A consumer brand sells a wrist-worn remote control as a toy for children from 8 up. It needs a foldable mini quadcopter drone with a camera that rides in the remote's lidded bay. The child takes it out, opens it by hand without tools, and flies it indoors while a phone shows the live picture. The arms must not fold in flight.

A contract toy maker will build it. Its moulds open in a straight line, without side slides, and assembly is by hand at a bench. The factory price of the aircraft, without remote, should stay under US$9.

| Need | Target or limit |
|---|---|
| Volume | 100,000 a year |
| Remote's bay, inside | 55 × 55 × 32 mm high |
| Take-off mass | 32 g at most |
| Payload | camera unit, up to 3 g |
| Flight time in hover | 6 min (0.1 h) |
| Supply | one rechargeable lithium cell, 3.7 V |
| Electrical power in hover | 8.5 W at most |
| Thrust at full throttle | at least 1.4 × weight |
| Rotor speed at full throttle | nominally 30,000 rpm |
| Charging | brand's micro-USB B lead, 5 V, within 90 min |
| Surroundings | indoors, 5 to 40 °C |
| Fall | 1 m on a hard floor, still flies |
| Safety | EN 71-1 and EN 62115; cell reached only with a tool |

---

## What the bay and the battery demand

Six minutes at 8.5 W is 0.85 Wh, or 230 mAh at 3.7 V. The next stock pouch cell is 250 mAh: 27 × 20 × 7.5 mm and 7.2 g. I plan for 28 g in all, so each rotor lifts 7 g in hover and must reach 9.8 g for the thrust target.

Other loads are the motors' reaction torque, which tries to swing the arms, and a 1 m fall: 0.028 kg × 9.81 × 1 m = 0.27 J, possibly all on one arm.

## Getting 40 mm rotors into a 55 mm bay

For the same lift, ideal hover power rises as rotor diameter falls.

| Layout | At the bay's limit | Result |
|---|---|---|
| Fixed frame | Rotors of 27.5 mm at most. Motor power 6.8 W × 40/27.5 = 9.9 W, plus 0.7 W for electronics | 10.6 W: too much |
| Arms folding in pairs | Two 40 mm propellers at one height, in line along one flank: 80 mm | Too long |
| All arms folding the same way round | One pod on each flank | 49.7 mm square: chosen |

The pivots stand on a 32 mm square and each rotor is 15 mm from its pivot. Open, neighbouring rotors are 53.2 mm apart, so their discs clear by 13.2 mm. Folded, each propeller lies along its flank and neighbouring tips lie about 0.7 mm apart. 

The arms swing 115°. The front pod then clears the lens by 0.9 mm; at 120° it would hit it.

Height is a stack: the motor's lower end stands 8 mm above the floor, the motor is 15 mm long, and the propeller ends 6 mm above it, making 29 mm.

## Turning the rotors

Brushless motors would need a three-phase bridge each. The price decides for brushed coreless motors, 6 × 15 mm, with one transistor and one diode each. The propeller is pressed straight on the 0.8 mm shaft, because the motor's speed suits it without gears.

- **Full throttle:** at 31,000 rpm the winding generates 2.14 V. With 3.5 V at the motor, (3.5 − 2.14)/1.6 Ω = 0.85 A. At 0.66 mN·m per ampere that is 0.56 mN·m, against about 0.5 needed. Thrust is estimated at 11 g a rotor.
- **Hover:** 4 × 0.46 A + 0.2 A for camera and electronics = 2.04 A, or 7.5 W. Six minutes uses 82% of the cell.
- **Heat:** at least 0.46² × 1.6 = 0.34 W a motor, so each pod has four windows round the can.

Diagonal rotors turn alike and neighbours turn opposite ways, so differences of speed give roll, pitch and yaw. Blade edges are rounded and 0.5 mm thick.

## A pivot that a screw can't clamp

A screw used as the pivot would make the arm's friction depend on the screwdriver. Instead, a 3 mm post hangs from the top shell and seats in a socket of the lower shell. The screw pulls post and socket together, and the hub keeps 0.2 mm of end play between the shells. A nylon sleeve runs on the post with 0.12 mm of play over about 5.2 mm, which lets a rotor tilt by up to 1.3°.

The sides of the arm's pocket in the lower shell are the stops. A spring finger in the hub presses a nose into one notch when open and another when folded. It lifts 0.45 mm on 4.25 mm of length: 1.5 × 0.8 × 0.45/4.25² = 3% strain.

In damp nylon (1,100 MPa) that takes about 1.5 N. With 40° flanks and friction of 0.35, the holding torque is 1.5 × tan 59° × 4.4 mm ≈ 11 mN·m. A motor's reaction is 0.8 mN·m at most, so the arm should stay open as long as the finger keeps its spring. At the rotor, a finger push of 0.7 N folds it.

## Closing the arm round its motor

Each arm is two mouldings. The can drops on a ledge in the lower half, gripped by three crush ribs; the upper half closes over it with four more. Screws in the pod would add mass and bench time, so a latch joins the halves: a bar on two 0.6 mm legs hooks over a lug. It springs about 0.3 mm over 2.6 mm, giving 1.5 × 0.6 × 0.3/2.6² = 4% strain, once.

## Materials, and shapes that leave a straight mould

| Piece | Material | Process | What the process asks |
|---|---|---|---|
| Top shell | ABS, painted | Injection moulding | 0.9 mm walls, draft |
| Lower shell | ABS | Injection moulding, pad printing | Vents cut through the lower edges; a flat belly for the print |
| Arm halves | PA6 | Injection moulding | Windows and latch formed where mould halves meet |
| Propellers, two hands | PA6 | Injection moulding | Blades thick enough to fill |
| Feet | TPE | Injection moulding | Parting along the axis |
| Flight board | FR-4 | Etched, machine-placed | Parts on both faces |
| Pads, tape, collar | Foam | Die cutting | Flat outlines |

ABS holds its shape and takes paint. PA6 runs dry on it and bends without cracking in the springs. The lens axis lies on the shells' seam, so each shell forms half of its hole and no slide is needed.

## Packing the body

The cell fills the belly, with about 0.1 mm at each side, on foam tape. A foam pad under the flight board holds it down and leaves room to swell. The board hangs from two bosses in the roof and carries the switch and charging socket at one flank. The camera's Wi-Fi board lies above it, away from the cell.

The cell is rated 25C, or 6.25 A. Full throttle takes 4 × 0.85 + 0.2 = 3.6 A, and the controller limits current to 5.2 A and stops the motors when a rotor jams. The slide switch only works a transistor that carries the load.

## Leads through a moving joint

Two 0.5 mm leads leave each motor's lower end, rise in a rib beside the pod, are pinched in a fork in the beam and pass round the sleeve. Folding winds them on round a curved wall, and a loop under the board gives the slack. Epoxy over their ends keeps the movement off the solder. A flat cable joins the camera to its Wi-Fi board.

## Building and opening it

1. Push the foot into the lower arm half, add motor and leads, and snap on the upper half.
2. Lay the top shell upside down. Fit the Wi-Fi board, camera and flight board.
3. Slide the arms on their posts and solder their leads.
4. Solder and lay in the cell, close the lower shell with the arms open, and drive four screws.
5. Press on the propellers.

All six screws are 1.4 × 4 mm. Four open the body for service. Changing the cell or a motor needs soldering.

## Check against the brief

| Target | Verdict |
|---|---|
| 100,000 a year | Processes suit it; bench time to be tested |
| Bay | Met: 49.7 × 49.7 × 29 mm in 55 × 55 × 32 mm, with the blades turned along the flanks and no rotor guards on |
| Mass 32 g | To be tested with rotor guards on: 28 g without them |
| Camera 3 g | Met: 0.7 g with its Wi-Fi board |
| 3.7 V cell | Met |
| 6 min; 8.5 W | To be tested: 82% of charge and 7.5 W estimated without guards |
| Thrust 1.4 × weight | To be tested: 44/28 = 1.6 estimated without guards |
| 30,000 rpm | To be tested: 31,000 estimated, 3% over nominal |
| Charge in 90 min | To be tested: 250 mAh/0.26 A = 58 min, plus the taper |
| Hand folding, holding in flight | To be tested: 0.7 N and 11 mN·m estimated |
| 5 to 40 °C; 1 m fall | To be tested |
| EN 71-1, EN 62115 | Not met yet: four screws guard the cell, but the blades are still open. To be tested once they have guards |
| No side slides | Met |
| US$9 | Not costed: pieces, guards and bench time must be priced before release. Served by brushed motors, straight moulds, latched arms and one screw size |

The blades are unguarded, and at 31,000 rpm they can cut a child's finger or injure an eye. Before release each rotor must get a guard that clips on by hand for flight and comes off for the bay, and mass, thrust, hover power and flight time have to be tested with the guards on. How the guard passes the propeller and grips the pod has still to be worked out: each disc reaches over a corner of the body, so a full ring can't come up from below. The mass limit leaves 32 − 28 = 4 g, but hover power leaves less. Ideal motor power rises with lift to the power of 1.5, so at 32 g hover would take 6.8 W × (32/28)^1.5 + 0.7 W = 9.0 W, and thrust would be 44/32 = 1.38 × weight: both miss. Within 8.5 W the aircraft can weigh 28 g × (7.8/6.8)^(2/3) = 30.7 g, which leaves 2.7 g, or under 0.7 g a guard. The model still has open rotors.

A child can leave the guards off, so a warning against flying without them must be pad-printed in white on the flat underside of the belly, between the vents, and the instructions must repeat it. The print isn't in the model yet.

Three other weak spots stay open. The detent stays slightly bent in its notch, so it may relax, and dry nylon makes it much stiffer. Its hold has to be measured after long storage and its push on dry parts; if either fails, the finger's thickness must change. The latch is highly strained at assembly; if its legs crack in trials, they must be made longer. The owner can't replace the cell, and the brand has yet to say whether its markets allow that; if they don't, the cell's leads need a plug in place of solder.

design.py (build123d, millimetres) builds the pieces and their assembly, and ends with product, the parts list, where each made piece names the folder of its shop programs. Its other words: bodies: what moves as one, the first standing still; joins: how the copies of a body hold; joints: a tree, each at 0 in the pose drawn; holds_by: the pair that keeps a setting, or hand, or load; stops: copies that meet at the end of a range; followers: pushed along until they touch; cables: drawn only; order: each copy with the way it comes from, and how far; show: about six seconds of the product at work; in_place: wound, tied or threaded where it sits; limbs: a latch, tab or flap that bends as part of its piece; yearly: how many are made in a year; spec: the ratings, loads, sizes and flows of such a product; drives: what moves each axis; tools: tool points with their payload; balances: it walks, flies, swims or balances. Part 1 of 2:

FILE: design.py
"""Folding mini quadcopter with a camera: four arms swing on corner pivots between two moulded shells."""
import math
from functools import cache

from build123d import *


# Axes. Corners count anticlockwise from the rear right; the nose points to -y.
PIVOT = 16
REACH = 15
FOLD = 115
HEIGHT = 29
CORNERS = ("rear right", "rear left", "front left", "front right")
BLADE_ANGLES = (-34, 35, -44, 38)

# Both shells
WALL = 0.9
DRAFT = 1
SHUT_DRAFT = 3
SEAM = 15
NOSE = 15.3
FLANK = 14.4
OUTLINE = [(15.1, -11.8), (15.1, -8.8), (13.6, 0), (15.8, 10.2), (PIVOT, PIVOT),
           (11.8, 15.1), (6, 15.2), (0, 14.7), (-10.2, 16.4), (-PIVOT, PIVOT),
           (-15.1, 11.8), (-15.1, 8), (-FLANK, 4.8), (-FLANK, -4.8), (-15.7, -10.2), (-PIVOT, -PIVOT),
           (-11.8, -15.1), (-3.8, -NOSE), (3.8, -NOSE), (10.2, -16.4), (PIVOT, -PIVOT)]
LOBE_R = 5.1
BULGE_R = 6
POCKET_R = 4.2
LENS_HOLE = 5.3
EDGE_R = 0.3

# Top shell
DECK = 17.1
APEX = (0, 0, 24.5)
NOTCH = (0, 8.25, 22.55)
RIDGE = (8.45, 8.45, 22.8)
SHOULDER = (6.7, 11.25)
RIDGE_END = (12.5, 12.5, 20)
FLANK_FOOT = (0, 11.2, 18.6)
BULGE_TOP = 15.9  # thick enough to fill
RING_LOW, RING_TOP, RING_BORE_R, RING_ROUND = 18.9, 20.3, 4.2, 0.3
RING_COVE, TROUGH = 0.45, 19.7
CONE_R, CONE_TIP_R, CONE_TOP = 4.3, 0.75, 22.3
CONE_HOLLOW_R, CONE_HOLLOW_TOP = 3.3, 20.3
CAMERA_HOOD_W, CAMERA_HOOD_FRONT, CAMERA_HOOD_TOP = 7.1, 14.5, 18.6
ARCH_R = 3.5
SWITCH_HOOD_W, SWITCH_HOOD_TOP = 9.2, 19.4
HOOD_COVE = 0.8
HOOD_NOTCH_W, HOOD_NOTCH_END = 3.3, 12.5
SPOILER_W, SPOILER_BACK, SPOILER_TOP = 19, 13.7, 19.9
SILL_W, SILL_TOP = 12, 16.5
LAMP_ROOM_W, LAMP_SLOT_W = 12, 7
HOOD_ROOT = 8
PORT_BACK, PORT_PLAY = 12.6, 0.15  # the opening for the switch and the board's tongue
SENSOR_WALL, SENSOR_PLAY, FLAT_CABLE_WAY = 0.7, 0.03, 3.8  # the camera's pocket
WIFI_RIBS = [(0, -1.5), (0, 4.5), (90, 1), (180, -4.5), (180, 3), (270, -4)]  # the module's edge that each takes, in degrees, and its place along it
RIB_OVER, RIB_BESIDE, WIFI_PLAY = 0.7, 0.9, 0.1
POST_D, POST_DRAFT, POST_END = 3, 0.5, 12.75
BOSS_D, BOSS_CORED = 2.8, 5.2
PILOT_D, PILOT_DEPTH = 1.1, 3.9

# Lower shell
RIM_LOW = 12.8
LOBE_LOW, LOBE_TOP = 10.7, 12
BELLY_W, BELLY_DRAFT = 22.2, 0.5
BELLY_L, BELLY_LOW, BELLY_R, BELLY_EDGE = 29.2, 3.9, 1.4, 1.1
BELLY_FLOOR = 1
CRADLE_PLAY, CHEEK_W = 0.1, 0.7  # round the charging socket
VENT_PLACES, VENT_W, VENT_TOP = (-10.6, -6, 6, 10.6), 1.7, 7.8
VENT_REACH = 3
RACE_R, RACE_FROM, RACE_TO = 5.1, 165, 302  # the leads' way round the hub
LIP_T, LIP_H, LIP_PLAY = 0.7, 0.7, 0.1
LIPS = [(14, 0, 4, 8), (-8.5, 15, 2.6, 4), (-14, 6.3, 4, 2.6), (-14, -6.3, 4, 2.6), (7.7, -15, 2.6, 4)]  # x, y and sides of each lip's field
SEAT_R, SEAT_TOP_R, SEAT_TOP, SEAT_PLAY = 2.4, 2, 13.1, 0.1  # the boss that takes the end of each post
SCREW_HOLE, HEAD_SEAT_D, HEAD_SEAT_DEPTH = 1.7, 3, 1.15

# Arm
ARM_WALL = 0.7
ARM_SEAM = 15.6
END_PLAY = 0.1
HUB_R = 4
HUB_LOW, HUB_TOP = LOBE_TOP + END_PLAY, RING_LOW - END_PLAY
HUB_ROOF = 1  # stiff, for the finger that hangs from it
SLEEVE_R, SLEEVE_FOOT_R, SLEEVE_FOOT_TOP = 2.25, 2.85, 13.8  # the arm's bearing
SLEEVE_PLAY, PILOT_PLAY, SEAT_GAP = 0.12, 0.04, 0.15  # on the post, in the arm top, and over the seat
HORN_AT, HORN_R = 135, 1.3  # the motor's leads bend round it when the arm is folded
BEAM_W, BEAM_TOP = 4.6, 18.2
DIMPLE_AT, DIMPLE_D, DIMPLE_DEPTH = 7.3, 0.8, 0.1
POD_R, POD_LOW, POD_TOP = 3.7, 3.8, 23.9
POD_TOP_R = 3.5  # fingers thick enough to fill
POD_KNEE, POD_KNEE_R, POD_LOW_R = 7.2, 3.6, 2.9
POD_RING_R, POD_RING_BORE_R, POD_RING_TOP = 2.75, 2.1, 23.8
POD_SOCKET, POD_FLOOR, POD_LEDGE_R = 1.5, 0.7, 2.5
WINDOW_W, WINDOW_SILL, WINDOW_R, WINDOW_EDGE = 2.9, 19.8, 0.7, 0.15
RIB_W, RIB_REACH, RIB_LOW, RIB_R = 2.5, 4.8, 6.3, 0.5
LOOP_W, LOOP_R, LOOP_TOP, LOOP_CORNER = 4.6, 4.7, 18.3, 0.6
LOOP_LOW = 13.9
LOOP_GAP, LOOP_ROOT = 0.4, 14.6  # the legs are free down to their root
LOOP_EYE_W, LOOP_EYE_TOP = 2.8, 17.2
LUG_W, LUG_R, LUG_PLAY = 2.4, 4.43, 0.1
FORK_AT, FORK_T, FORK_SLOT, KEEPER_AT = 8.2, 0.6, 0.42, 7.3  # the fork pinches the motor's leads, and the keeper holds them down in it
INSIDE_R, LEAD_IN = 0.25, 0.25
FINGER_FROM, FINGER_TO, FINGER_SLIT = 181, 225, 14  # the detent's spring, in degrees round the hub
FINGER_ROOT, FINGER_TIP, FINGER_LOW = 0.8, 0.6, 13.05
NOSE_AT, NOSE_R, NOSE_TIP, NOSE_FLANK, NOSE_PRELOAD = 200, 4.65, 0.2, 40, 0.15  # the nose is drawn free, and presses into its notch
NOSE_LEAD, NOSE_RISE, NOSE_ROOM = 0.25, 0.4, 0.25  # its lead-in, inward and upward, and the room under it in the notch

# Foot
FOOT_D = 3.8
FOOT_HOLE, FOOT_NECK = 2.8, 2.6  # the barb folds back beside the neck as it passes the pod's floor
FOOT_BARB, FOOT_TIP, FOOT_BARB_H, FOOT_BARB_RIM = 3.4, 2.4, 0.9, 0.1

# Coreless motor, size 615, measured from its front face
MOTOR_D, MOTOR_L, MOTOR_TOP = 6, 15, 23
MOTOR_PLAY, MOTOR_END_PLAY = 0.1, 0.1
MOTOR_GRIP, GRIP_W, GRIP_LOW_L, GRIP_TOP_L = 0.09, 1, 6, 4  # crush ribs: three in the arm bottom, four in the arm top
SHAFT_D, SHAFT_OUT = 0.8, 4.8
CAN_WALL, CAP_T, CAP_SPIGOT = 0.3, 0.6, 0.6
TUBE_D, TUBE_L, BUSH_D, BUSH_L, BUSH_PLAY = 2.1, 10.8, 1.6, 1.5, 0.03
MAGNET_D, MAGNET_FROM, MAGNET_L = 4.3, 1.8, 8.7
CUP_D, CUP_WALL, CUP_FROM, CUP_TO, CUP_FLOOR = 5.1, 0.25, 1, 11.9, 0.7
COMMUTATOR_D, COMMUTATOR_L, BRUSH_T, BRUSH_H, BRUSH_L = 1.4, 1.8, 0.15, 1.3, 3.4

# Propeller
PROP_HUB_D, PROP_HUB_LOW, PROP_HUB_ROUND = 4, 24.1, 1.1
PROP_BORE, PROP_GRIP = 0.9, 0.72  # three flats in the bore grip the 0.8 shaft
BLADE_Z, BLADE_CAMBER = 26.3, 0.03
BLADE_T = 0.5  # thick enough to fill
BLADE_ROOT = [(0.8, 3.3, 35, 1.5), (2.7, 4.2, 30, 0.7)]  # radius, width, blade angle, thickness: it swells into the hub
BLADE_SPAN = [(5, 5.3, 24), (7.5, 6.3, 20), (10, 6.9, 17), (13, 7.2, 14), (15.5, 6.8, 12),
              (17.2, 5.9, 11), (18.4, 4.8, 10), (19.2, 3.6, 10), (19.7, 2.3, 10), (20, 0.9, 10)]  # radius, width, blade angle

# Flight board and what stands on it
BOARD_Z, BOARD_T = 16, 0.8
BOARD_HALF, BOARD_WAIST, BOARD_SHOULDER, BOARD_CORNER = 13.1, 10.7, 6.8, 10
TONGUE_W, TONGUE_END = 8.9, 14.25  # carries the switch and the socket
BOARD_SCREWS = [(-7, 7), (7, -7)]
BOARD_HOLE, BOARD_PLAY = 1.6, 0.3
SWITCH_FRONT = 13.7
SWITCH_L, SWITCH_W, SWITCH_H, SWITCH_TRAVEL = 6.7, 2.6, 1.4, 1.5  # MSK12C02
KNOB_W, KNOB_OUT, KNOB_LOW, KNOB_H = 1.4, 1.5, 0.25, 1
SOCKET_FRONT = 14.3  # under the board
SOCKET_W, SOCKET_L, SOCKET_H, SOCKET_BEVEL = 7.5, 5, 2.45, 0.85  # micro-USB B receptacle
MOUTH_W, MOUTH_H, MOUTH_DEPTH, CONTACTS_W, CONTACTS_T = 6.9, 1.85, 3.5, 5, 0.6  # to the micro-USB standard
BAROMETER = (4.4, 7)
# Leads are laid on lands of the board's open underside, each with its tip hooked into a hole.
MOTOR_HOLES, MOTOR_LAND = [(9.15, 11.9), (10.85, 10.8)], (1.1, 1.7)  # plus and minus, in the rear right corner; width and length
CELL_HOLES, CELL_LAND = [(1.5, 9), (8.6, -4)], (1.6, 2.6)  # plus and minus, far apart
WIFI_HOLES = [(x, -9.2) for x in (-2.25, -0.75, 0.75, 2.25)]
ANTENNA_HOLE = (10.3, 2.6)
LEAD_D, CELL_LEAD_D, THIN_LEAD_D, FLAT_CABLE_T = 0.5, 0.8, 0.4, 0.15
SLACK_X, SLACK_Y, SLACK_END = 5.4, 12.6, 4.4  # the loop that gives 7.3 of lead for the fold, in the rear right corner
BEAD_W, BEAD_H, BEAD_BACK = 1.6, 0.9, 0.3
FOAM_W, FOAM_L, FOAM_T = 5, 4.5, 2
COLLAR_HOLE_W, COLLAR_HOLE_L, COLLAR_T = 2.9, 2.4, 1.2

# Cell and camera
TAPE_W, TAPE_L, TAPE_T, PAD_R = 14, 16, 0.4, 0.8
CELL_PAD_W, CELL_PAD_L, CELL_PAD_T = 6, 10, 4  # drawn free; the shells squeeze it by a fifth, and the cell can swell into it
BOARD_PAD_W, BOARD_PAD_L, BOARD_PAD_T, BOARD_PAD_AT = 3, 6, 3, (0.25, 1.3)  # drawn free; squeezed between the board, clear of its chips, and the WiFi module
GUARD_W, GUARD_L, GUARD_T = 5, 10, 0.8
CELL_W, CELL_L, CELL_T, CELL_R = 20, 24, 7.5, 1.5  # pouch 752025 without its sealed end
CELL_HEAD_L, CELL_HEAD_T = 3, 4.5
WIFI_W, WIFI_L, WIFI_T = 13.5, 13, 0.6
WIFI_X, WIFI_Y, WIFI_Z = -1.45, -2, 19.2  # in the roof, away from the cell
WIFI_CHIP, WIFI_SOCKET = (1, 1.8, 6, 6, 0.8), (-WIFI_X, -3.3, 6, 2.4, 0.7)  # x, y and three sides
WIFI_PARTS = [WIFI_CHIP, WIFI_SOCKET, (-4, 1.2, 3, 4, 0.75), (5.3, 2, 1.6, 2, 0.6), (-3.6, -3.2, 1.6, 2.9, 0.9)]
LENS_D, LENS_FRONT, LENS_GLASS_D, LENS_SINK = 5.2, 16.5, 1.6, 0.3
SENSOR_W, SENSOR_H, SENSOR_T, SENSOR_FRONT = 5, 4.2, 2, 13.5

# Tapping screw 1.4 x 4
SCREW_D, SCREW_L, SCREW_HEAD_D, SCREW_HEAD_H = 1.4, 4, 2.7, 1.16

BLADE = [*BLADE_ROOT, *((*section, BLADE_T) for section in BLADE_SPAN)]
BOARD_TOP = BOARD_Z + BOARD_T
LEDGE = RIM_LOW + WALL
PORT_TOP = SWITCH_HOOD_TOP - WALL
POCKET_BACK = SENSOR_FRONT - SENSOR_T - SENSOR_WALL
LEADS_Z = LEDGE + 0.62
CRADLE_FLOOR = BOARD_Z - SOCKET_H - CRADLE_PLAY / 2
FOOT_SEAT = POD_LOW + POD_SOCKET
MOTOR_LOW = MOTOR_TOP - MOTOR_L
CELL_Z = BELLY_LOW + BELLY_FLOOR + TAPE_T
CELL_FRONT = (CELL_HEAD_L - CELL_L) / 2
QUARTERS = [Rot(0, 0, 90 * k) for k in range(4)]
PIVOTS = [quarter * Pos(PIVOT, PIVOT) * Rot(0, 0, 45) for quarter in QUARTERS]  # x along the open arm
MOTORS = [pivot * Pos(REACH, 0, MOTOR_TOP) for pivot in PIVOTS]
ON_FLOOR = (Align.CENTER, Align.CENTER, Align.MIN)


def lean(height, degrees=DRAFT):
    return height * math.tan(math.radians(degrees))


def polar(radius, degrees):
    return radius * math.cos(math.radians(degrees)), radius * math.sin(math.radians(degrees))


def plan(points, z, inset=0):
    with BuildSketch(Plane.XY.offset(z)) as sketch:
        Polygon(*points, align=None)
        if inset:
            offset(amount=-inset, kind=Kind.INTERSECTION)
    return sketch.sketch


def oblong(x0, x1, y0, y1, z, radius=0):
    with BuildSketch(Plane.XY.offset(z)) as sketch:
        with Locations(((x0 + x1) / 2, (y0 + y1) / 2)):
            Rectangle(x1 - x0, y1 - y0)
        if radius:
            fillet(sketch.vertices(), radius)
    return sketch.sketch


def turned(*profile, start=0, end=360):
    """A solid of revolution about z from corners (radius, z)."""
    with BuildPart() as solid:
        with BuildSketch(Plane.XZ.rotated((0, 0, start))):
            Polygon(*profile, align=None)
        revolve(axis=Axis.Z, revolution_arc=end - start)
    return solid.part


def drum(radius, z0, z1, draft=0, edge=0, start=0, end=360):
    """A cylinder that narrows from z0 to z1, where its edge may be rounded."""
    with BuildPart() as solid:
        with BuildSketch(Plane.XZ.rotated((0, 0, start))):
            Polygon((0, z0), (radius, z0), (radius - lean(abs(z1 - z0), draft), z1), (0, z1), align=None)
            if edge:
                fillet(vertices().sort_by_distance((radius, z1, 0))[0], edge)
        revolve(axis=Axis.Z, revolution_arc=end - start)
    return solid.part


def tube(bore, outside, z0, z1):
    return turned((bore / 2, z0), (outside / 2, z0), (outside / 2, z1), (bore / 2, z1))


def facet(a, b, c):
    normal = (Vector(b) - Vector(a)).cross(Vector(c) - Vector(a))
    return Plane(a, z_dir=normal if normal.Z > 0 else -normal)


def star(wall=0, cove=0):
    """The four-pointed roof: each eighth has a crown, a tip and a flank. The tips may run into the rings with a cove."""
    crown = facet(APEX, NOTCH, RIDGE)
    shoulder = crown.intersect(Axis((*SHOULDER, 0), (0, 0, 1)))
    with BuildPart() as quarter:
        extrude(oblong(-1, PIVOT + BULGE_R, -1, PIVOT + BULGE_R, 0), HEIGHT)
        split(bisect_by=facet(RIDGE, shoulder, RIDGE_END).offset(-wall), keep=Keep.BOTTOM)
        if cove:
            ring = Pos(PIVOT, PIVOT) * drum(LOBE_R - 0.25, LOBE_LOW, RING_TOP)
            add(ring)
            fillet(quarter.edges().filter_by(GeomType.ELLIPSE), cove)
            add(ring, mode=Mode.SUBTRACT)
        extrude(plan([(0, 0), (PIVOT + 1, PIVOT + 1), (0, PIVOT + 1)], SEAM), HEIGHT - SEAM, mode=Mode.INTERSECT)
        for face in (crown, facet(NOTCH, shoulder, FLANK_FOOT)):
            split(bisect_by=face.offset(-wall), keep=Keep.BOTTOM)
        mirror(about=Plane.YZ)
    with BuildPart() as roof:
        with PolarLocations(0, 4):
            add(quarter.part)
    return roof.part


@cache
def swing(to_z, draft=DRAFT):
    """The room that an arm sweeps between the seam and to_z; in the lower shell its two sides are the stops."""
    side, out = BEAM_W / 2 + 0.02 + lean(abs(to_z - SEAM), draft - DRAFT), 2 * LOBE_R
    folded = [tuple(Vector(x, side).rotate(Axis.Z, FOLD))[:2] for x in (out, 0)]
    with BuildPart() as room:
        extrude(plan([(0, -side), (out, -side), polar(out, FOLD / 2), *folded], SEAM), to_z - SEAM, taper=draft)
        add(drum(POCKET_R + lean(abs(to_z - SEAM)) / 2, SEAM, to_z, DRAFT))
    return room.part


def lens_hole():
    with BuildPart() as hole:
        with BuildSketch(Plane.XZ.offset(SENSOR_FRONT)):
            with Locations((0, SEAM)):
                Circle(LENS_HOLE / 2)
        extrude(amount=LENS_FRONT - SENSOR_FRONT)
    return hole.part


def switch_port():
    """Wide for the board's tongue, and narrower above it for the switch."""
    tongue, switch = TONGUE_W / 2 + PORT_PLAY, SWITCH_L / 2 + PORT_PLAY
    with BuildPart() as port:
        with BuildSketch(Plane.YZ.offset(-PIVOT)):
            Polygon((0, SEAM), (tongue + lean(BOARD_TOP - SEAM, SHUT_DRAFT), SEAM), (tongue, BOARD_TOP + 0.1), (switch + 0.07, BOARD_TOP + BOARD_PLAY),
                    (switch, PORT_TOP), (0, PORT_TOP), align=None)
            mirror(about=Plane.YZ)
        extrude(amount=PIVOT - PORT_BACK)
    return port.part


def hood(wide, top, front):
    """Runs out of the star toward the nose, with a cove down each side."""
    side = wide / 2
    with BuildPart() as block:
        with BuildSketch(Plane.XZ.offset(HOOD_ROOT)):
            Polygon((0, SEAM), (side + 2 * HOOD_COVE, SEAM), (side + 2 * HOOD_COVE, DECK), (side, DECK), (side - lean(top - DECK), top), (0, top), align=None)
            fillet(vertices().sort_by_distance((side, DECK, 0))[0], HOOD_COVE)
            mirror(about=Plane.YZ)
        extrude(amount=front - HOOD_ROOT)
    return block.part


def camera_pocket():
    """Walls round the sensor's housing: they set the lens's depth, aim and roll. The flat cable leaves at the back."""
    half, roof = SENSOR_W / 2 + SENSOR_PLAY, SEAM + SENSOR_H / 2
    with BuildPart() as pocket:
        extrude(oblong(-half - SENSOR_WALL, half + SENSOR_WALL, -CAMERA_HOOD_FRONT, -POCKET_BACK, SEAM), NOTCH[2] - SEAM, taper=-POST_DRAFT)
        slot = (-SENSOR_FRONT - SENSOR_PLAY, SENSOR_T - SENSOR_FRONT + SENSOR_PLAY)
        extrude(oblong(-half, half, *slot, SEAM), roof - SEAM, mode=Mode.SUBTRACT)
        extrude(oblong(-half - LEAD_IN, half + LEAD_IN, slot[0] - LEAD_IN, slot[1] + LEAD_IN, SEAM), LEAD_IN, taper=45, mode=Mode.SUBTRACT)
        extrude(oblong(-FLAT_CABLE_WAY / 2, FLAT_CABLE_WAY / 2, slot[0], -HOOD_ROOT, SEAM), HEIGHT - SEAM, taper=POST_DRAFT, mode=Mode.SUBTRACT)
    return pocket.part


def wifi_ribs():
    """Stepped ribs under the roof: the WiFi module lies on their steps, between their ends."""
    low, seat = WIFI_Z - 0.4, WIFI_Z + WIFI_T
    with BuildPart() as rib:
        with BuildSketch(Plane.XZ):
            Polygon((LEAD_IN + 0.1, low), (RIB_BESIDE, low), (RIB_BESIDE + lean(APEX[2] - low), APEX[2]), (-RIB_OVER - lean(APEX[2] - seat), APEX[2]),
                    (-RIB_OVER, seat), (0, seat), (0, WIFI_Z), align=None)
        extrude(amount=WALL / 2, both=True)
    with BuildPart() as ribs:
        for angle, along in WIFI_RIBS:
            across = WIFI_L if angle % 180 else WIFI_W
            with Locations(Pos(WIFI_X, WIFI_Y) * Rot(0, 0, angle) * Pos(across / 2 + WIFI_PLAY, along)):
                add(rib.part)
    return ribs.part


@cache
def top_skin():
    with BuildPart() as ring:
        add(drum(LOBE_R, SEAM, RING_TOP, DRAFT))
        add(drum(RING_BORE_R, RING_TOP, TROUGH, DRAFT), mode=Mode.SUBTRACT)
        fillet(ring.edges().filter_by(GeomType.CIRCLE).group_by(Axis.Z)[-1], RING_ROUND)
    with BuildPart() as skin:
        extrude(oblong(-2 * PIVOT, 2 * PIVOT, -2 * PIVOT, 2 * PIVOT, SEAM), DECK - SEAM)
        extrude(oblong(-SILL_W / 2, SILL_W / 2, HOOD_ROOT, 2 * PIVOT, DECK), SILL_TOP - DECK, taper=SHUT_DRAFT, mode=Mode.SUBTRACT)
        add(star(cove=RING_COVE))
        add(hood(CAMERA_HOOD_W, CAMERA_HOOD_TOP, CAMERA_HOOD_FRONT))
        add(hood(SWITCH_HOOD_W, SWITCH_HOOD_TOP, PIVOT), rotation=(0, 0, -90))
        extrude(oblong(-SPOILER_W / 2, SPOILER_W / 2, HOOD_ROOT, SPOILER_BACK, SILL_TOP), SPOILER_TOP - SILL_TOP, taper=DRAFT)
        with BuildSketch(Plane.XZ.offset(CAMERA_HOOD_FRONT - WALL)):
            with Locations((0, SEAM)):
                Circle(ARCH_R)
        extrude(amount=2 * WALL)
        extrude(plan(OUTLINE, SEAM), APEX[2] + 1 - SEAM, taper=DRAFT, mode=Mode.INTERSECT)
        with Locations(*PIVOTS):
            add(drum(RING_BORE_R + RING_ROUND, TROUGH, HEIGHT), mode=Mode.SUBTRACT)
            add(ring.part)
            add(drum(BULGE_R, SEAM, BULGE_TOP, DRAFT, EDGE_R, start=180, end=350))
        with BuildPart(mode=Mode.PRIVATE) as cone:
            for z, radius in ((TROUGH, CONE_R), (CONE_TOP, CONE_TIP_R)):
                with BuildSketch(Plane.XY.offset(z)):
                    RegularPolygon(radius, 8)
            loft()
        with Locations(*PIVOTS):
            add(cone.part)
    return skin.part


@cache
def top_room():
    """All that is hollow under the top shell."""
    hood_half, switch_half, inner_flank = CAMERA_HOOD_W / 2 - WALL, SWITCH_HOOD_W / 2 - WALL, FLANK - WALL - 0.05
    with BuildPart() as room:
        extrude(oblong(-2 * PIVOT, 2 * PIVOT, -2 * PIVOT, 2 * PIVOT, SEAM), DECK - WALL - SEAM)
        extrude(oblong(-SILL_W / 2 - WALL, SILL_W / 2 + WALL, BOARD_HALF + BOARD_PLAY, 2 * PIVOT, SILL_TOP - WALL), DECK - SILL_TOP, mode=Mode.SUBTRACT)
        add(star(WALL))
        extrude(plan(OUTLINE, SEAM, WALL), APEX[2] - SEAM, taper=DRAFT, mode=Mode.INTERSECT)
        extrude(oblong(-hood_half, hood_half, WALL - CAMERA_HOOD_FRONT, -HOOD_ROOT, SEAM), CAMERA_HOOD_TOP - WALL - SEAM, taper=DRAFT)
        extrude(oblong(-inner_flank, -HOOD_ROOT, -switch_half, switch_half, SEAM), PORT_TOP - SEAM, taper=DRAFT)
        extrude(oblong(-inner_flank, -HOOD_ROOT, -BOARD_SHOULDER, BOARD_SHOULDER, SEAM), BOARD_TOP + BOARD_PLAY - SEAM, taper=DRAFT)
        extrude(oblong(-LAMP_ROOM_W / 2, LAMP_ROOM_W / 2, HOOD_ROOT, SPOILER_BACK - WALL, SEAM), SPOILER_TOP - WALL - SEAM, taper=DRAFT)
        extrude(oblong(-LAMP_SLOT_W / 2, LAMP_SLOT_W / 2, HOOD_ROOT, SPOILER_BACK + 0.25, SEAM), SPOILER_TOP - WALL - SEAM, taper=SHUT_DRAFT)
        add(camera_pocket(), mode=Mode.SUBTRACT)
        add(wifi_ribs(), mode=Mode.SUBTRACT)
        add(lens_hole())
        add(switch_port())
        with Locations(*PIVOTS):
            add(swing(RING_LOW, SHUT_DRAFT))
            add(turned((0, RING_LOW), (CONE_HOLLOW_R, RING_LOW), (POST_D / 2 + 0.4, CONE_HOLLOW_TOP), (0, CONE_HOLLOW_TOP)))
    return room.part


def hood_notch():
    with BuildPart() as notch:
        extrude(oblong(-PIVOT, -HOOD_NOTCH_END, -HOOD_NOTCH_W / 2, HOOD_NOTCH_W / 2, SWITCH_HOOD_TOP), -WALL, taper=SHUT_DRAFT)
    return notch.part


def make_top_shell():
    post_r, boss_top = POST_D / 2, NOTCH[2]
    with BuildPart() as shell:
        add(top_skin())
        add(top_room(), mode=Mode.SUBTRACT)
        add(hood_notch(), mode=Mode.SUBTRACT)
        # posts on which the arms turn, with a lead-in
        with Locations(*PIVOTS):
            add(turned((PILOT_D / 2 + 0.15, POST_END), (post_r - 0.2, POST_END), (post_r, POST_END + LEAD_IN),
                       (post_r + lean(CONE_HOLLOW_TOP - POST_END, POST_DRAFT), CONE_HOLLOW_TOP), (0, CONE_HOLLOW_TOP),
                       (0, POST_END + PILOT_DEPTH), (PILOT_D / 2, POST_END + PILOT_DEPTH), (PILOT_D / 2, POST_END + 0.2)))
        # bosses for the flight board
        with Locations(*BOARD_SCREWS):
            add(drum(BOSS_D / 2, BOARD_TOP, boss_top, -DRAFT))
            add(turned((0, BOARD_TOP), (PILOT_D / 2 + 0.2, BOARD_TOP), (PILOT_D / 2, BOARD_TOP + 0.3), (PILOT_D / 2 - 0.03, BOARD_TOP + BOSS_CORED),
                       (0, BOARD_TOP + BOSS_CORED)), mode=Mode.SUBTRACT)
    return shell.part


@cache
def lower_skin():
    with BuildPart() as belly:
        extrude(oblong(-BELLY_W / 2, BELLY_W / 2, -BELLY_L / 2, BELLY_L / 2, RIM_LOW, BELLY_R), BELLY_LOW - RIM_LOW, taper=BELLY_DRAFT)
        fillet(belly.edges().group_by(Axis.Z)[0], BELLY_EDGE)
    with BuildPart() as skin:
        extrude(plan(OUTLINE, SEAM), RIM_LOW - SEAM, taper=DRAFT)
        add(belly.part)
        extrude(oblong(0.05 - FLANK, -HOOD_ROOT, -SOCKET_W / 2 - WALL, SOCKET_W / 2 + WALL, RIM_LOW), CRADLE_FLOOR - WALL - RIM_LOW, taper=DRAFT)
        with Locations(*PIVOTS):
            add(drum(LOBE_R, SEAM, LOBE_LOW, DRAFT, EDGE_R))
            add(drum(BULGE_R, SEAM, RIM_LOW, DRAFT, EDGE_R, start=180, end=350))
        # webs close the slits between the lobes and the belly's corners
        with GridLocations(BELLY_W, BELLY_L - 0.8, 2, 2):
            add(drum(WALL, RIM_LOW, LOBE_LOW + EDGE_R, DRAFT))
    return skin.part


def nose_section(z, back):
    tip, root = NOSE_R - back, HUB_R - 0.2
    half = NOSE_TIP / 2 + lean(tip - root, 90 - NOSE_FLANK)
    return plan([(root, -half), (tip, -NOSE_TIP / 2), (tip, NOSE_TIP / 2), (root, half)], z)


def detent_nose(angle, top, back=0, under=0):
    """A wedge that points away from the pivot; tip and flanks are bevelled below, so that the closing shell bends the finger in. A notch is the same wedge, set back."""
    low = FINGER_LOW - under
    with BuildPart() as nose:
        loft([nose_section(low, back + NOSE_LEAD), nose_section(low + NOSE_RISE, back)], ruled=True)
        extrude(nose_section(low + NOSE_RISE, back), top - low - NOSE_RISE)
    return nose.part.rotate(Axis.Z, angle)


@cache
def lower_room():
    """All that is hollow above the lower shell."""
    half_w, half_l = BELLY_W / 2 - WALL, BELLY_L / 2 - WALL
    cradle = SOCKET_W / 2 + CRADLE_PLAY
    with BuildPart() as mouth:
        extrude(oblong(-half_w - EDGE_R, half_w + EDGE_R, -half_l - EDGE_R, half_l + EDGE_R, LEDGE, BELLY_R - WALL + 0.6), -0.5, taper=40)
        extrude(plan(OUTLINE, SEAM, WALL), RIM_LOW - SEAM, taper=DRAFT, mode=Mode.INTERSECT)
    with BuildPart() as room:
        # the belly is the cell's pocket, with a lead-in at its mouth
        extrude(oblong(-half_w, half_w, -half_l, half_l, SEAM, BELLY_R - WALL + 0.3), BELLY_LOW + BELLY_FLOOR - SEAM, taper=BELLY_DRAFT)
        fillet(room.edges().group_by(Axis.Z)[0], 0.4)
        add(mouth.part)
        extrude(plan(OUTLINE, SEAM, WALL), LEDGE - SEAM, taper=DRAFT)
        add(lens_hole())
        extrude(oblong(-PIVOT, -HOOD_ROOT, -cradle - 0.07, cradle + 0.07, SEAM), CRADLE_FLOOR - SEAM, taper=SHUT_DRAFT)
        with Locations(*PIVOTS):
            add(swing(LOBE_TOP))
            add(drum(RACE_R, SEAM, LEDGE, DRAFT, start=RACE_FROM, end=RACE_TO))
            for angle in (NOSE_AT, NOSE_AT + FOLD):
                add(detent_nose(angle, SEAM, NOSE_PRELOAD, NOSE_ROOM))
    return room.part


@cache
def vents():
    """Slots round the two lower edges of the belly."""
    with BuildPart() as slots:
        for y in VENT_PLACES:
            extrude(oblong(BELLY_W / 2 - VENT_REACH, BELLY_W / 2 + 1, y - VENT_W / 2 - 0.1, y + VENT_W / 2 + 0.1, BELLY_LOW), VENT_TOP - BELLY_LOW, taper=SHUT_DRAFT)
        fillet(slots.edges().filter_by(Axis.X).group_by(Axis.Z)[-1], 0.5)
        mirror(about=Plane.YZ)
    return slots.part


def make_lower_shell():
    with BuildPart() as lips:
        extrude(plan(OUTLINE, LEDGE, WALL - 0.1), SEAM - LEDGE)
        extrude(plan(OUTLINE, SEAM, WALL + LIP_PLAY), LIP_H)
        extrude(plan(OUTLINE, LEDGE, WALL + LIP_PLAY + LIP_T), SEAM + LIP_H - LEDGE, mode=Mode.SUBTRACT)
        with BuildSketch(Plane.XY.offset(LEDGE)):
            for x, y, wide, long in LIPS:
                with Locations((x, y)):
                    Rectangle(wide, long)
        extrude(amount=SEAM + LIP_H - LEDGE, mode=Mode.INTERSECT)
    with BuildPart() as shell:
        add(lower_skin())
        add(lips.part)
        add(lower_room() - lips.part, mode=Mode.SUBTRACT)
        add(vents(), mode=Mode.SUBTRACT)
        # cheeks beside the charging socket take a side pull on its plug
        cheek = SOCKET_W / 2 + CRADLE_PLAY + 0.07
        for y in (cheek, -cheek - CHEEK_W):
            extrude(oblong(-FLANK, WALL - FLANK, y, y + CHEEK_W, SEAM), BOARD_Z - CRADLE_PLAY - SEAM, taper=SHUT_DRAFT)
        # seats, each with a socket for its post
        socket_r = (POST_D + SEAT_PLAY) / 2
        with Locations(*PIVOTS):
            add(turned((0, LOBE_TOP), (SEAT_R, LOBE_TOP), (SEAT_TOP_R, SEAT_TOP), (socket_r + 0.1, SEAT_TOP), (socket_r, SEAT_TOP - 0.1), (socket_r, POST_END), (0, POST_END)))
        with Locations(*[pivot * Pos(0, 0, LOBE_LOW) * Rot(180, 0, 0) for pivot in PIVOTS]):
            CounterBoreHole(SCREW_HOLE / 2, HEAD_SEAT_D / 2, HEAD_SEAT_DEPTH, POST_END - LOBE_LOW)
    return shell.part


def channel(to_z):
    """The leads' way along the beam, from the arm's seam to to_z."""
    half = BEAM_W / 2 - ARM_WALL
    with BuildPart() as duct:
        extrude(oblong(0, REACH, -half, half, ARM_SEAM), to_z - ARM_SEAM, taper=DRAFT)
        fillet(duct.edges().filter_by(Axis.X).group_by(Axis.Z)[-1 if to_z > ARM_SEAM else 0], INSIDE_R)
    return duct.part


def crush_rib(end, length):
    """Stands in the motor's bore from one end of the can, with a ramp at its other end."""
    crest, start, ramp = (MOTOR_D - MOTOR_GRIP) / 2, end + length, math.copysign(1, length)
    with BuildPart() as rib:
        with BuildSketch(Plane.XZ):
            Polygon((crest, end), (POD_R, end), (POD_R, start), ((MOTOR_D + MOTOR_PLAY) / 2 + 0.07, start), (crest, start - ramp), align=None)
        extrude(amount=GRIP_W / 2, both=True)
    return rib.part


@cache
def arm_top_room():
    roof = HUB_TOP - HUB_ROOF
    pilot_r, slit_w = SLEEVE_R - lean(roof - SLEEVE_FOOT_TOP, POST_DRAFT) + PILOT_PLAY / 2, lean(HUB_R - FINGER_TIP, FINGER_SLIT)
    with BuildPart() as slit:
        with BuildSketch(Plane.YZ):
            with Locations((0, FINGER_LOW)):
                Trapezoid(slit_w, roof - FINGER_LOW, 90 - POST_DRAFT, align=(Align.CENTER, Align.MIN))
            fillet(vertices().group_by(Axis.Y)[-1], slit_w / 2 - 0.08)
        extrude(amount=HUB_R + 0.15)
    with BuildPart() as room:
        add(channel(BEAM_TOP - ARM_WALL))
        # the hub's hollow is the back of the tapered finger
        add(drum(HUB_R - FINGER_TIP, FINGER_LOW, roof, math.degrees(math.atan2(FINGER_ROOT - FINGER_TIP, roof - FINGER_LOW)), 0.4))
        add(turned((0, roof), (pilot_r + LEAD_IN, roof), (pilot_r, roof + LEAD_IN), (pilot_r, HUB_TOP), (0, HUB_TOP)))
        with Locations(Rot(0, 0, FINGER_FROM - FINGER_SLIT / 2), Rot(0, 0, FINGER_TO + FINGER_SLIT / 2)):
            add(slit.part)
        with Locations((REACH, 0)):
            add(drum((MOTOR_D + MOTOR_PLAY) / 2 + 0.06, ARM_SEAM, MOTOR_TOP + MOTOR_END_PLAY, 0.5))
            with PolarLocations(0, 4):
                add(crush_rib(MOTOR_TOP + MOTOR_END_PLAY, -GRIP_TOP_L), mode=Mode.SUBTRACT)
    return room.part


@cache
def pod_windows():
    """Four windows that are open to the top, outside the ring over the motor."""
    with BuildPart() as window:
        with BuildSketch(Plane.YZ):
            with Locations((0, WINDOW_SILL)):
                Trapezoid(WINDOW_W, POD_TOP - WINDOW_SILL, 90 + DRAFT, align=(Align.CENTER, Align.MIN))
            fillet(vertices().group_by(Axis.Y)[0], WINDOW_R)
        extrude(amount=POD_R + 0.5)
        add(drum(POD_RING_R, POD_TOP, WINDOW_SILL, -SHUT_DRAFT), mode=Mode.SUBTRACT)
    with BuildPart() as windows:
        with Locations((REACH, 0)):
            with PolarLocations(0, 4, 45):
                add(window.part)
    return windows.part


def make_arm_top():
    keeper_half, keeper_low = BEAM_W / 2 - ARM_WALL - 0.1, LEADS_Z + LEAD_D + 0.05
    with BuildPart() as lug:
        add(drum(LUG_R, ARM_SEAM, LOOP_EYE_TOP - LUG_PLAY, DRAFT))
        extrude(oblong(0, 2 * LUG_R, -LUG_W / 2, LUG_W / 2, ARM_SEAM), LOOP_TOP - ARM_SEAM, taper=DRAFT, mode=Mode.INTERSECT)
    with BuildPart() as arm:
        add(drum(HUB_R, ARM_SEAM, HUB_TOP, DRAFT))
        extrude(oblong(0, REACH, -BEAM_W / 2, BEAM_W / 2, ARM_SEAM), BEAM_TOP - ARM_SEAM, taper=DRAFT)
        with Locations((REACH, 0)):
            add(turned((0, ARM_SEAM), (POD_R, ARM_SEAM), (POD_R - 0.05, WINDOW_SILL - 0.3), (POD_TOP_R, POD_TOP - 0.3), (POD_TOP_R - 0.25, POD_TOP),
                       (POD_RING_R - 0.1, POD_TOP), (POD_RING_R - 0.25, POD_RING_TOP), (0, POD_RING_TOP)))
            add(drum(POD_RING_BORE_R, POD_TOP, MOTOR_TOP, DRAFT), mode=Mode.SUBTRACT)
            add(lug.part)
        # detent finger and its nose
        add(drum(HUB_R, ARM_SEAM, FINGER_LOW, start=FINGER_FROM - FINGER_SLIT / 2, end=FINGER_TO + FINGER_SLIT / 2))
        add(detent_nose(NOSE_AT, LEDGE))
        add(arm_top_room(), mode=Mode.SUBTRACT)
        add(pod_windows(), mode=Mode.SUBTRACT)
        curved = arm.edges().filter_by(GeomType.LINE, reverse=True).filter_by_position(Axis.Z, WINDOW_SILL - 0.1, MOTOR_TOP)
        fillet(curved.filter_by(lambda edge: math.hypot((edge @ 0.5).X - REACH, (edge @ 0.5).Y) > POD_TOP_R), WINDOW_EDGE)
        # keeper: a web across the channel, with a tongue that reaches down to the leads
        extrude(oblong(KEEPER_AT - FORK_T / 2, KEEPER_AT + FORK_T / 2, ARM_WALL / 2 - BEAM_W / 2, BEAM_W / 2 - ARM_WALL / 2, ARM_SEAM), BEAM_TOP - ARM_WALL - ARM_SEAM)
        extrude(oblong(KEEPER_AT - FORK_T / 2, KEEPER_AT + FORK_T / 2, -keeper_half, keeper_half, ARM_SEAM), keeper_low - ARM_SEAM, taper=SHUT_DRAFT)
        with Locations((DIMPLE_AT, 0, BEAM_TOP)):
            Hole(DIMPLE_D / 2, DIMPLE_DEPTH)
    return arm.part


@cache
def sleeve_bore():
    """Follows the post's draft, with a lead-in at the top."""
    low, top = SEAT_TOP + SEAT_GAP, HUB_TOP - END_PLAY
    low_r, top_r = ((POST_D + SLEEVE_PLAY) / 2 + lean(z - POST_END - LEAD_IN, POST_DRAFT) for z in (low, top))
    return turned((0, low), (low_r, low), (top_r, top - LEAD_IN), (top_r + LEAD_IN, top), (0, top))


@cache
def arm_bottom_room():
    floor, slot, bore_r = HUB_LOW + ARM_WALL, RIB_W / 2 - ARM_WALL, (MOTOR_D + MOTOR_PLAY) / 2
    with BuildPart() as fork:
        extrude(oblong(FORK_AT - FORK_T / 2, FORK_AT + FORK_T / 2, -BEAM_W / 2, BEAM_W / 2, floor), ARM_SEAM - floor)
        with BuildSketch(Plane.YZ):
            low, mouth = LEADS_Z - LEAD_D - 0.05, LEADS_Z + LEAD_D
            Polygon((0, low), (FORK_SLOT / 2, low), (FORK_SLOT / 2, mouth), (FORK_SLOT / 2 + ARM_SEAM - mouth, ARM_SEAM), (0, ARM_SEAM), align=None)
            mirror(about=Plane.YZ)
        extrude(amount=REACH, mode=Mode.SUBTRACT)
    with BuildPart() as room:
        add(channel(floor))
        add(fork.part, mode=Mode.SUBTRACT)
        add(drum(HUB_R - ARM_WALL, ARM_SEAM, floor, DRAFT))
        # the window for the leads and the finger; at its one side the wall curls in to the sleeve as a horn
        add(drum(HUB_R + 0.15, ARM_SEAM, floor, SHUT_DRAFT, start=HORN_AT, end=FINGER_TO + FINGER_SLIT))
        with Locations(Rot(0, 0, HORN_AT) * Pos(HUB_R - HORN_R - 0.08, 0)):
            add(turned((HORN_R - ARM_WALL, floor), (HORN_R, floor), (HORN_R, ARM_SEAM), (HORN_R - ARM_WALL, ARM_SEAM), end=180), mode=Mode.SUBTRACT)
        extrude(oblong(REACH - RIB_REACH + ARM_WALL - 0.1, REACH, -slot - 0.1, slot + 0.1, floor), RIB_LOW + ARM_WALL - floor, taper=DRAFT)
        with Locations((REACH, 0)):
            # the motor stands on a ledge, gripped by three ribs
            add(turned((0, ARM_SEAM), (bore_r + 0.06, ARM_SEAM), (bore_r, MOTOR_LOW), (POD_LEDGE_R + 0.1, MOTOR_LOW),
                       (POD_LEDGE_R - 0.1, FOOT_SEAT + POD_FLOOR), (FOOT_HOLE / 2, FOOT_SEAT + POD_FLOOR), (FOOT_HOLE / 2, FOOT_SEAT), (0, FOOT_SEAT)))
            with PolarLocations(0, 3):
                add(crush_rib(MOTOR_LOW, GRIP_LOW_L), mode=Mode.SUBTRACT)
    return room.part


def seat_hollow():
    return turned((0, HUB_LOW), (SEAT_R + SEAT_GAP, HUB_LOW), (SEAT_TOP_R + SEAT_GAP, SEAT_TOP + SEAT_GAP), (0, SEAT_TOP + SEAT_GAP))


def between_legs():
    with BuildPart() as block:
        extrude(oblong(0, LOOP_R + 1, -LOOP_EYE_W / 2 - 0.1, LOOP_EYE_W / 2 + 0.1, LOOP_LOW), LOOP_EYE_TOP - LOOP_LOW, taper=SHUT_DRAFT)
    return block.part


@cache
def loop_gaps():
    """The round-bottomed slits that free the latch's legs from the pod."""
    with BuildPart() as gaps:
        with BuildSketch(Plane.XZ.rotated((0, 0, -60))):
            with Locations((POD_R + LOOP_GAP, LOOP_ROOT)):
                Rectangle(LOOP_GAP + 0.04, ARM_SEAM - LOOP_ROOT, align=(Align.MAX, Align.MIN))
            fillet(vertices().group_by(Axis.Y)[0], LOOP_GAP / 2)
        revolve(axis=Axis.Z, revolution_arc=120)
        extrude(oblong(0, 2 * LOOP_R, -LOOP_W / 2, LOOP_W / 2, LOOP_LOW), LOOP_TOP - LOOP_LOW, mode=Mode.INTERSECT)
        add(between_legs(), mode=Mode.SUBTRACT)
    return Pos(REACH, 0) * gaps.part


@cache
def loop_eye():
    with BuildPart() as eye:
        add(between_legs())
        add(turned((0, LOOP_LOW), (POD_R - 0.1, LOOP_LOW), (POD_R, ARM_SEAM), (POD_R + 0.08, LOOP_EYE_TOP), (0, LOOP_EYE_TOP)), mode=Mode.SUBTRACT)
    return Pos(REACH, 0) * eye.part

def make_arm_bottom():
    inside, floor, sleeve_top = POD_R + LOOP_GAP, HUB_LOW + ARM_WALL, HUB_TOP - END_PLAY
    with BuildPart() as loop:
        with BuildSketch(Plane.YZ):
            with Locations((0, LOOP_LOW)):
                Rectangle(LOOP_W, LOOP_TOP - LOOP_LOW, align=(Align.CENTER, Align.MIN))
            fillet(vertices().group_by(Axis.Y)[-1], LOOP_CORNER)
        extrude(amount=2 * LOOP_R)
        add(turned((POD_R - 0.3, LOOP_LOW), (POD_R + 0.3, LOOP_LOW), (LOOP_R - 0.02, LOOP_ROOT), (LOOP_R, ARM_SEAM), (LOOP_R - 0.03, LOOP_TOP), (inside + 0.35, LOOP_TOP),
                   (inside, LOOP_TOP - 0.6), (inside, ARM_SEAM), (POD_R - 0.3, ARM_SEAM), start=-60, end=60), mode=Mode.INTERSECT)
    with BuildPart() as rib:
        extrude(oblong(REACH - RIB_REACH - 0.1, REACH, -RIB_W / 2 - 0.1, RIB_W / 2 + 0.1, HUB_LOW, RIB_R), RIB_LOW - HUB_LOW, taper=DRAFT)
    with BuildPart() as arm:
        with Locations((REACH, 0)):
            add(loop.part)
        add(loop_eye(), mode=Mode.SUBTRACT)
        add(drum(HUB_R, ARM_SEAM, HUB_LOW, DRAFT))
        extrude(oblong(0, REACH, -BEAM_W / 2, BEAM_W / 2, ARM_SEAM), HUB_LOW - ARM_SEAM, taper=DRAFT)
        add(rib.part)
        with Locations((REACH, 0)):
            add(turned((0, ARM_SEAM), (POD_R, ARM_SEAM), (POD_KNEE_R, POD_KNEE), (POD_LOW_R + 0.1, POD_LOW + 0.5), (POD_LOW_R - 0.3, POD_LOW),
                       (FOOT_D / 2 + 0.15, POD_LOW), (FOOT_D / 2 + 0.03, POD_LOW + 0.15), (FOOT_D / 2, FOOT_SEAT), (0, FOOT_SEAT)))
        add(arm_bottom_room(), mode=Mode.SUBTRACT)
        add(loop_gaps(), mode=Mode.SUBTRACT)
        # the sleeve runs on the post, keeps the leads off it and centres the arm top; its foot is hollow over the lower shell's seat
        add(turned((0, floor), (SLEEVE_FOOT_R, floor), (SLEEVE_FOOT_R - 0.25, SLEEVE_FOOT_TOP), (SLEEVE_R, SLEEVE_FOOT_TOP),
                   (SLEEVE_R - lean(sleeve_top - SLEEVE_FOOT_TOP, POST_DRAFT), sleeve_top), (0, sleeve_top)))
        add(seat_hollow(), mode=Mode.SUBTRACT)
        add(sleeve_bore(), mode=Mode.SUBTRACT)
    return arm.part


def make_foot():
    barb_z = FOOT_SEAT + POD_FLOOR
    with BuildPart() as foot:
        add(turned((0, 0), (FOOT_D / 2, 0), (FOOT_D / 2, FOOT_SEAT), (FOOT_NECK / 2, FOOT_SEAT), (FOOT_NECK / 2, barb_z), (FOOT_BARB / 2, barb_z),
                   (FOOT_BARB / 2, barb_z + FOOT_BARB_RIM), (FOOT_TIP / 2, barb_z + FOOT_BARB_H), (0, barb_z + FOOT_BARB_H)))
        fillet(foot.edges().group_by(Axis.Z)[0], FOOT_D / 2 - 0.2)
    return foot.part


def camber_line(width, angle, thick):
    """The middle of a blade's section: at the trailing edge, half way and at the leading edge."""
    half, arch = (width - thick) / 2, BLADE_CAMBER * width
    return [Vector(-half, BLADE_Z - lean(half, angle)), Vector(0, BLADE_Z + arch), Vector(half, BLADE_Z + lean(half, angle))]


def make_propeller_b():
    """Turns anticlockwise, seen from above."""
    with BuildPart() as blade:
        for radius, width, angle, thick in BLADE:
            middle, along, across = camber_line(width, angle, thick), Vector(polar(thick / 2, angle)), Vector(polar(thick / 2, angle + 90))
            with BuildSketch(Plane.YZ.offset(radius)):
                with BuildLine():
                    Spline(*(point + across for point in middle))
                    ThreePointArc(middle[2] + across, middle[2] + along, middle[2] - across)
                    Spline(*(point - across for point in middle[::-1]))
                    ThreePointArc(middle[0] - across, middle[0] - along, middle[0] + across)
                make_face()
        loft()
    with BuildPart() as bore:
        with BuildSketch(Plane.XY.offset(PROP_HUB_LOW)):
            Circle(PROP_BORE / 2)
            RegularPolygon(PROP_GRIP / 2, 3, major_radius=False, mode=Mode.INTERSECT)
        extrude(amount=MOTOR_TOP + SHAFT_OUT - PROP_HUB_LOW)
        add(drum(PROP_BORE / 2 + 0.2, PROP_HUB_LOW, PROP_HUB_LOW + 0.6, 30))
    with BuildPart() as propeller:
        add(drum(PROP_HUB_D / 2, PROP_HUB_LOW, HEIGHT))
        fillet(propeller.edges().group_by(Axis.Z)[-1], PROP_HUB_ROUND)
        with PolarLocations(0, 2):
            add(blade.part)
        add(bore.part, mode=Mode.SUBTRACT)
    return propeller.part


def make_propeller_a():
    """Turns clockwise, seen from above."""
    with BuildPart() as propeller:
        add(make_propeller_b())
        mirror(about=Plane.XZ, mode=Mode.REPLACE)
    return propeller.part


def make_motor_can():
    with BuildPart() as can:
        add(tube(BUSH_D, MOTOR_D, CAP_T - MOTOR_L, 0))
        fillet(can.edges().filter_by(GeomType.CIRCLE).group_by(Axis.Z)[-1].sort_by(SortBy.RADIUS)[-1], CAN_WALL)
        add(turned((TUBE_D / 2, -CAN_WALL), (MOTOR_D / 2 - CAN_WALL, -CAN_WALL), (MOTOR_D / 2 - CAN_WALL, -MOTOR_L), (0, -MOTOR_L), (0, -TUBE_L), (TUBE_D / 2, -TUBE_L)), mode=Mode.SUBTRACT)
    return can.part


def make_motor_magnet():
    return tube(TUBE_D, MAGNET_D, -MAGNET_FROM - MAGNET_L, -MAGNET_FROM)


def make_motor_bush():
    return tube(SHAFT_D + BUSH_PLAY, BUSH_D, -BUSH_L, 0)


def make_motor_cap():
    inside = MOTOR_D - 2 * CAN_WALL
    with BuildPart() as cap:
        add(drum(MOTOR_D / 2, -MOTOR_L, CAP_T - MOTOR_L))
        chamfer(cap.edges().group_by(Axis.Z)[0], 0.2)
        add(tube(inside - 2 * CAP_SPIGOT, inside, CAP_T - MOTOR_L, CAP_T + CAP_SPIGOT - MOTOR_L))
        with Locations((0, 0, CAP_T - MOTOR_L)):
            with PolarLocations((COMMUTATOR_D + BRUSH_T + BUSH_PLAY) / 2, 2):
                Box(BRUSH_T, BRUSH_L, BRUSH_H, align=ON_FLOOR)
    return cap.part


def make_motor_rotor():
    with BuildPart() as rotor:
        add(drum(SHAFT_D / 2, CAP_T + BUSH_PLAY - MOTOR_L, SHAFT_OUT))
        chamfer(rotor.edges().group_by(Axis.Z)[-1], 0.1)
        add(tube(CUP_D - 2 * CUP_WALL, CUP_D, -CUP_TO, -CUP_FROM))
        add(drum(CUP_D / 2, -CUP_TO, CUP_FLOOR - CUP_TO))
        add(drum(COMMUTATOR_D / 2, -CUP_TO - COMMUTATOR_L, -CUP_TO))
    return rotor.part


def board_outline():
    """A star that fills the top shell; straight on the left, with a tongue for the switch and the socket, and cut back in front for the camera's pocket."""
    side = [(BOARD_HALF, -BOARD_CORNER), (BOARD_HALF, -BOARD_SHOULDER), (BOARD_WAIST, 0), (BOARD_HALF, BOARD_SHOULDER), (BOARD_HALF, BOARD_CORNER)]
    behind, beside = POCKET_BACK - BOARD_PLAY + 0.05, SENSOR_W / 2 + SENSOR_WALL + BOARD_PLAY
    front = [*side[:2], (behind + 1.5, -beside - 0.2), (behind, -beside), (behind, beside), (behind + 1.5, beside + 0.2), *side[3:]]
    left = [(-BOARD_HALF, BOARD_CORNER), (-BOARD_HALF, TONGUE_W / 2), (-TONGUE_END, TONGUE_W / 2)]
    return [*side, *((-y, x) for x, y in side), *left, *((x, -y) for x, y in left[::-1]), *((y, -x) for x, y in front)]


def make_flight_board():
    with BuildPart() as board:
        extrude(plan(board_outline(), 0), BOARD_T)
        with Locations(*BOARD_SCREWS):
            Hole(BOARD_HOLE / 2)
    return board.part


def make_switch_case():
    with BuildPart() as case:
        extrude(oblong(0, SWITCH_W, -SWITCH_L / 2, SWITCH_L / 2, 0), SWITCH_H)
        half = KNOB_W / 2 + SWITCH_TRAVEL / 2
        extrude(oblong(0, 0.4, -half, half, KNOB_LOW - 0.03), KNOB_H + 0.06, mode=Mode.SUBTRACT)
        extrude(oblong(0.4, SWITCH_W - 0.6, -half - 0.8, half + 0.8, KNOB_LOW - 0.03), KNOB_H + 0.06, mode=Mode.SUBTRACT)
    return case.part


def make_switch_slider():
    with BuildPart() as slider:
        extrude(oblong(-KNOB_OUT, 1, -KNOB_W / 2, KNOB_W / 2, KNOB_LOW, 0.2), KNOB_H)
        extrude(oblong(0.43, SWITCH_W - 0.63, -KNOB_W / 2 - 0.8, KNOB_W / 2 + 0.8, KNOB_LOW), KNOB_H)
    return slider.part


def make_socket():
    """Stands on its narrow side, with its mouth at x = 0."""
    wall = (SOCKET_H - MOUTH_H) / 2
    with BuildPart() as socket:
        for wide, high, bevel, deep, mode in ((SOCKET_W, SOCKET_H, SOCKET_BEVEL, SOCKET_L, Mode.ADD), (MOUTH_W, MOUTH_H, SOCKET_BEVEL - 0.1, MOUTH_DEPTH, Mode.SUBTRACT)):
            with BuildSketch(Plane.YZ):
                with Locations((0, SOCKET_H / 2)):
                    Rectangle(wide, high)
                fillet(vertices().group_by(Axis.Y)[-1], high / 5)
                chamfer(vertices().group_by(Axis.Y)[0], bevel)
            extrude(amount=deep, mode=mode)
        extrude(oblong(0.8, MOUTH_DEPTH, -CONTACTS_W / 2, CONTACTS_W / 2, SOCKET_H - 2 * wall), -CONTACTS_T)
    return socket.part


def make_barometer_collar():
    """Keeps the foam's adhesive off the barometer's port."""
    with BuildPart() as collar:
        extrude(oblong(-FOAM_W / 2, FOAM_W / 2, -FOAM_L / 2, FOAM_L / 2, 0, PAD_R), COLLAR_T)
        extrude(oblong(-COLLAR_HOLE_W / 2, COLLAR_HOLE_W / 2, -COLLAR_HOLE_L / 2, COLLAR_HOLE_L / 2, 0, PAD_R / 2), COLLAR_T, mode=Mode.SUBTRACT)
    return collar.part


def pad(wide, long, thick):
    with BuildPart() as foam:
        extrude(oblong(-wide / 2, wide / 2, -long / 2, long / 2, 0, PAD_R), thick)
    return foam.part


def make_barometer_foam():
    return pad(FOAM_W, FOAM_L, FOAM_T)


def make_board_pad():
    return pad(BOARD_PAD_W, BOARD_PAD_L, BOARD_PAD_T)


def make_cell_guard():
    """Covers the pouch where the charging socket reaches over it."""
    return pad(GUARD_W, GUARD_L, GUARD_T)


def make_foam_tape():
    return pad(TAPE_W, TAPE_L, TAPE_T)


def make_cell_pad():
    return pad(CELL_PAD_W, CELL_PAD_L, CELL_PAD_T)


def make_lead_bead():
    """Adhesive over a motor's two leads on their lands, so that the fold doesn't bend their solder."""
    plus, minus = (Vector(x, y - BEAD_BACK) for x, y in MOTOR_HOLES)
    with BuildPart() as bead:
        with BuildSketch():
            SlotCenterPoint((plus + minus) / 2, plus, BEAD_W)
        extrude(amount=-BEAD_H)
        fillet(bead.edges().group_by(Axis.Z)[0], BEAD_H / 2)
        for x, y in MOTOR_HOLES:
            extrude(oblong(x - LEAD_D / 2, x + LEAD_D / 2, y - 2 * BEAD_W, y + 0.1, 0), -LEAD_D - 0.1, mode=Mode.SUBTRACT)
    return bead.part


def make_cell():
    with BuildPart() as cell:
        extrude(oblong(-CELL_W / 2, CELL_W / 2, CELL_FRONT, CELL_FRONT + CELL_L, 0), CELL_T)
        fillet(cell.edges().filter_by(Axis.Y), CELL_R)
        fillet(cell.faces().filter_by(Axis.Y).edges(), CELL_R / 3)
        # the sealed end, folded and taped over the protection strip, lies low under the camera
        extrude(oblong(CELL_R - CELL_W / 2, CELL_W / 2 - CELL_R, CELL_FRONT - CELL_HEAD_L, 0, CELL_R / 3, PAD_R), CELL_HEAD_T)
    return cell.part


def make_wifi_board():
    with BuildPart() as board:
        extrude(oblong(-WIFI_W / 2, WIFI_W / 2, -WIFI_L / 2, WIFI_L / 2, 0, PAD_R), WIFI_T)
        for x, y, wide, long, high in WIFI_PARTS:
            with Locations((x, y, WIFI_T)):
                Box(wide, long, high, align=ON_FLOOR)
    return board.part


def make_camera_head():
    """Looks along z from the front of its sensor housing."""
    out = LENS_FRONT - SENSOR_FRONT
    with BuildPart() as head:
        add(drum(LENS_D / 2, 0.3, out))
        fillet(head.edges().group_by(Axis.Z)[-1], 0.3)
        add(drum(SENSOR_H / 2 - 0.1, 0, 0.3))
        extrude(oblong(-SENSOR_W / 2, SENSOR_W / 2, -SENSOR_H / 2, SENSOR_H / 2, 0), -SENSOR_T)
        with Locations((0, 0, out)):
            CounterSinkHole(LENS_GLASS_D / 2, LENS_GLASS_D / 2 + LENS_SINK, 1)
    return head.part


def make_camera_lens():
    seat = LENS_FRONT - SENSOR_FRONT - 1
    with BuildPart() as lens:
        add(drum(LENS_GLASS_D / 2, seat, seat + 0.8))
        fillet(lens.edges().group_by(Axis.Z)[-1], 0.3)
    return lens.part


def make_screw():
    with BuildPart() as screw:
        add(turned((0, -SCREW_L), (0.15, -SCREW_L), (SCREW_D / 2, 0.8 * SCREW_D - SCREW_L), (SCREW_D / 2, 0), (SCREW_HEAD_D / 2, 0), (SCREW_HEAD_D / 2, SCREW_HEAD_H), (0, SCREW_HEAD_H)))
        fillet(screw.edges().group_by(Axis.Z)[-1], 0.5)
        with Locations((0, 0, SCREW_HEAD_H)):
            Box(1.5, 0.35, 1.2, mode=Mode.SUBTRACT)
            Box(0.35, 1.5, 1.2, mode=Mode.SUBTRACT)
    return screw.part
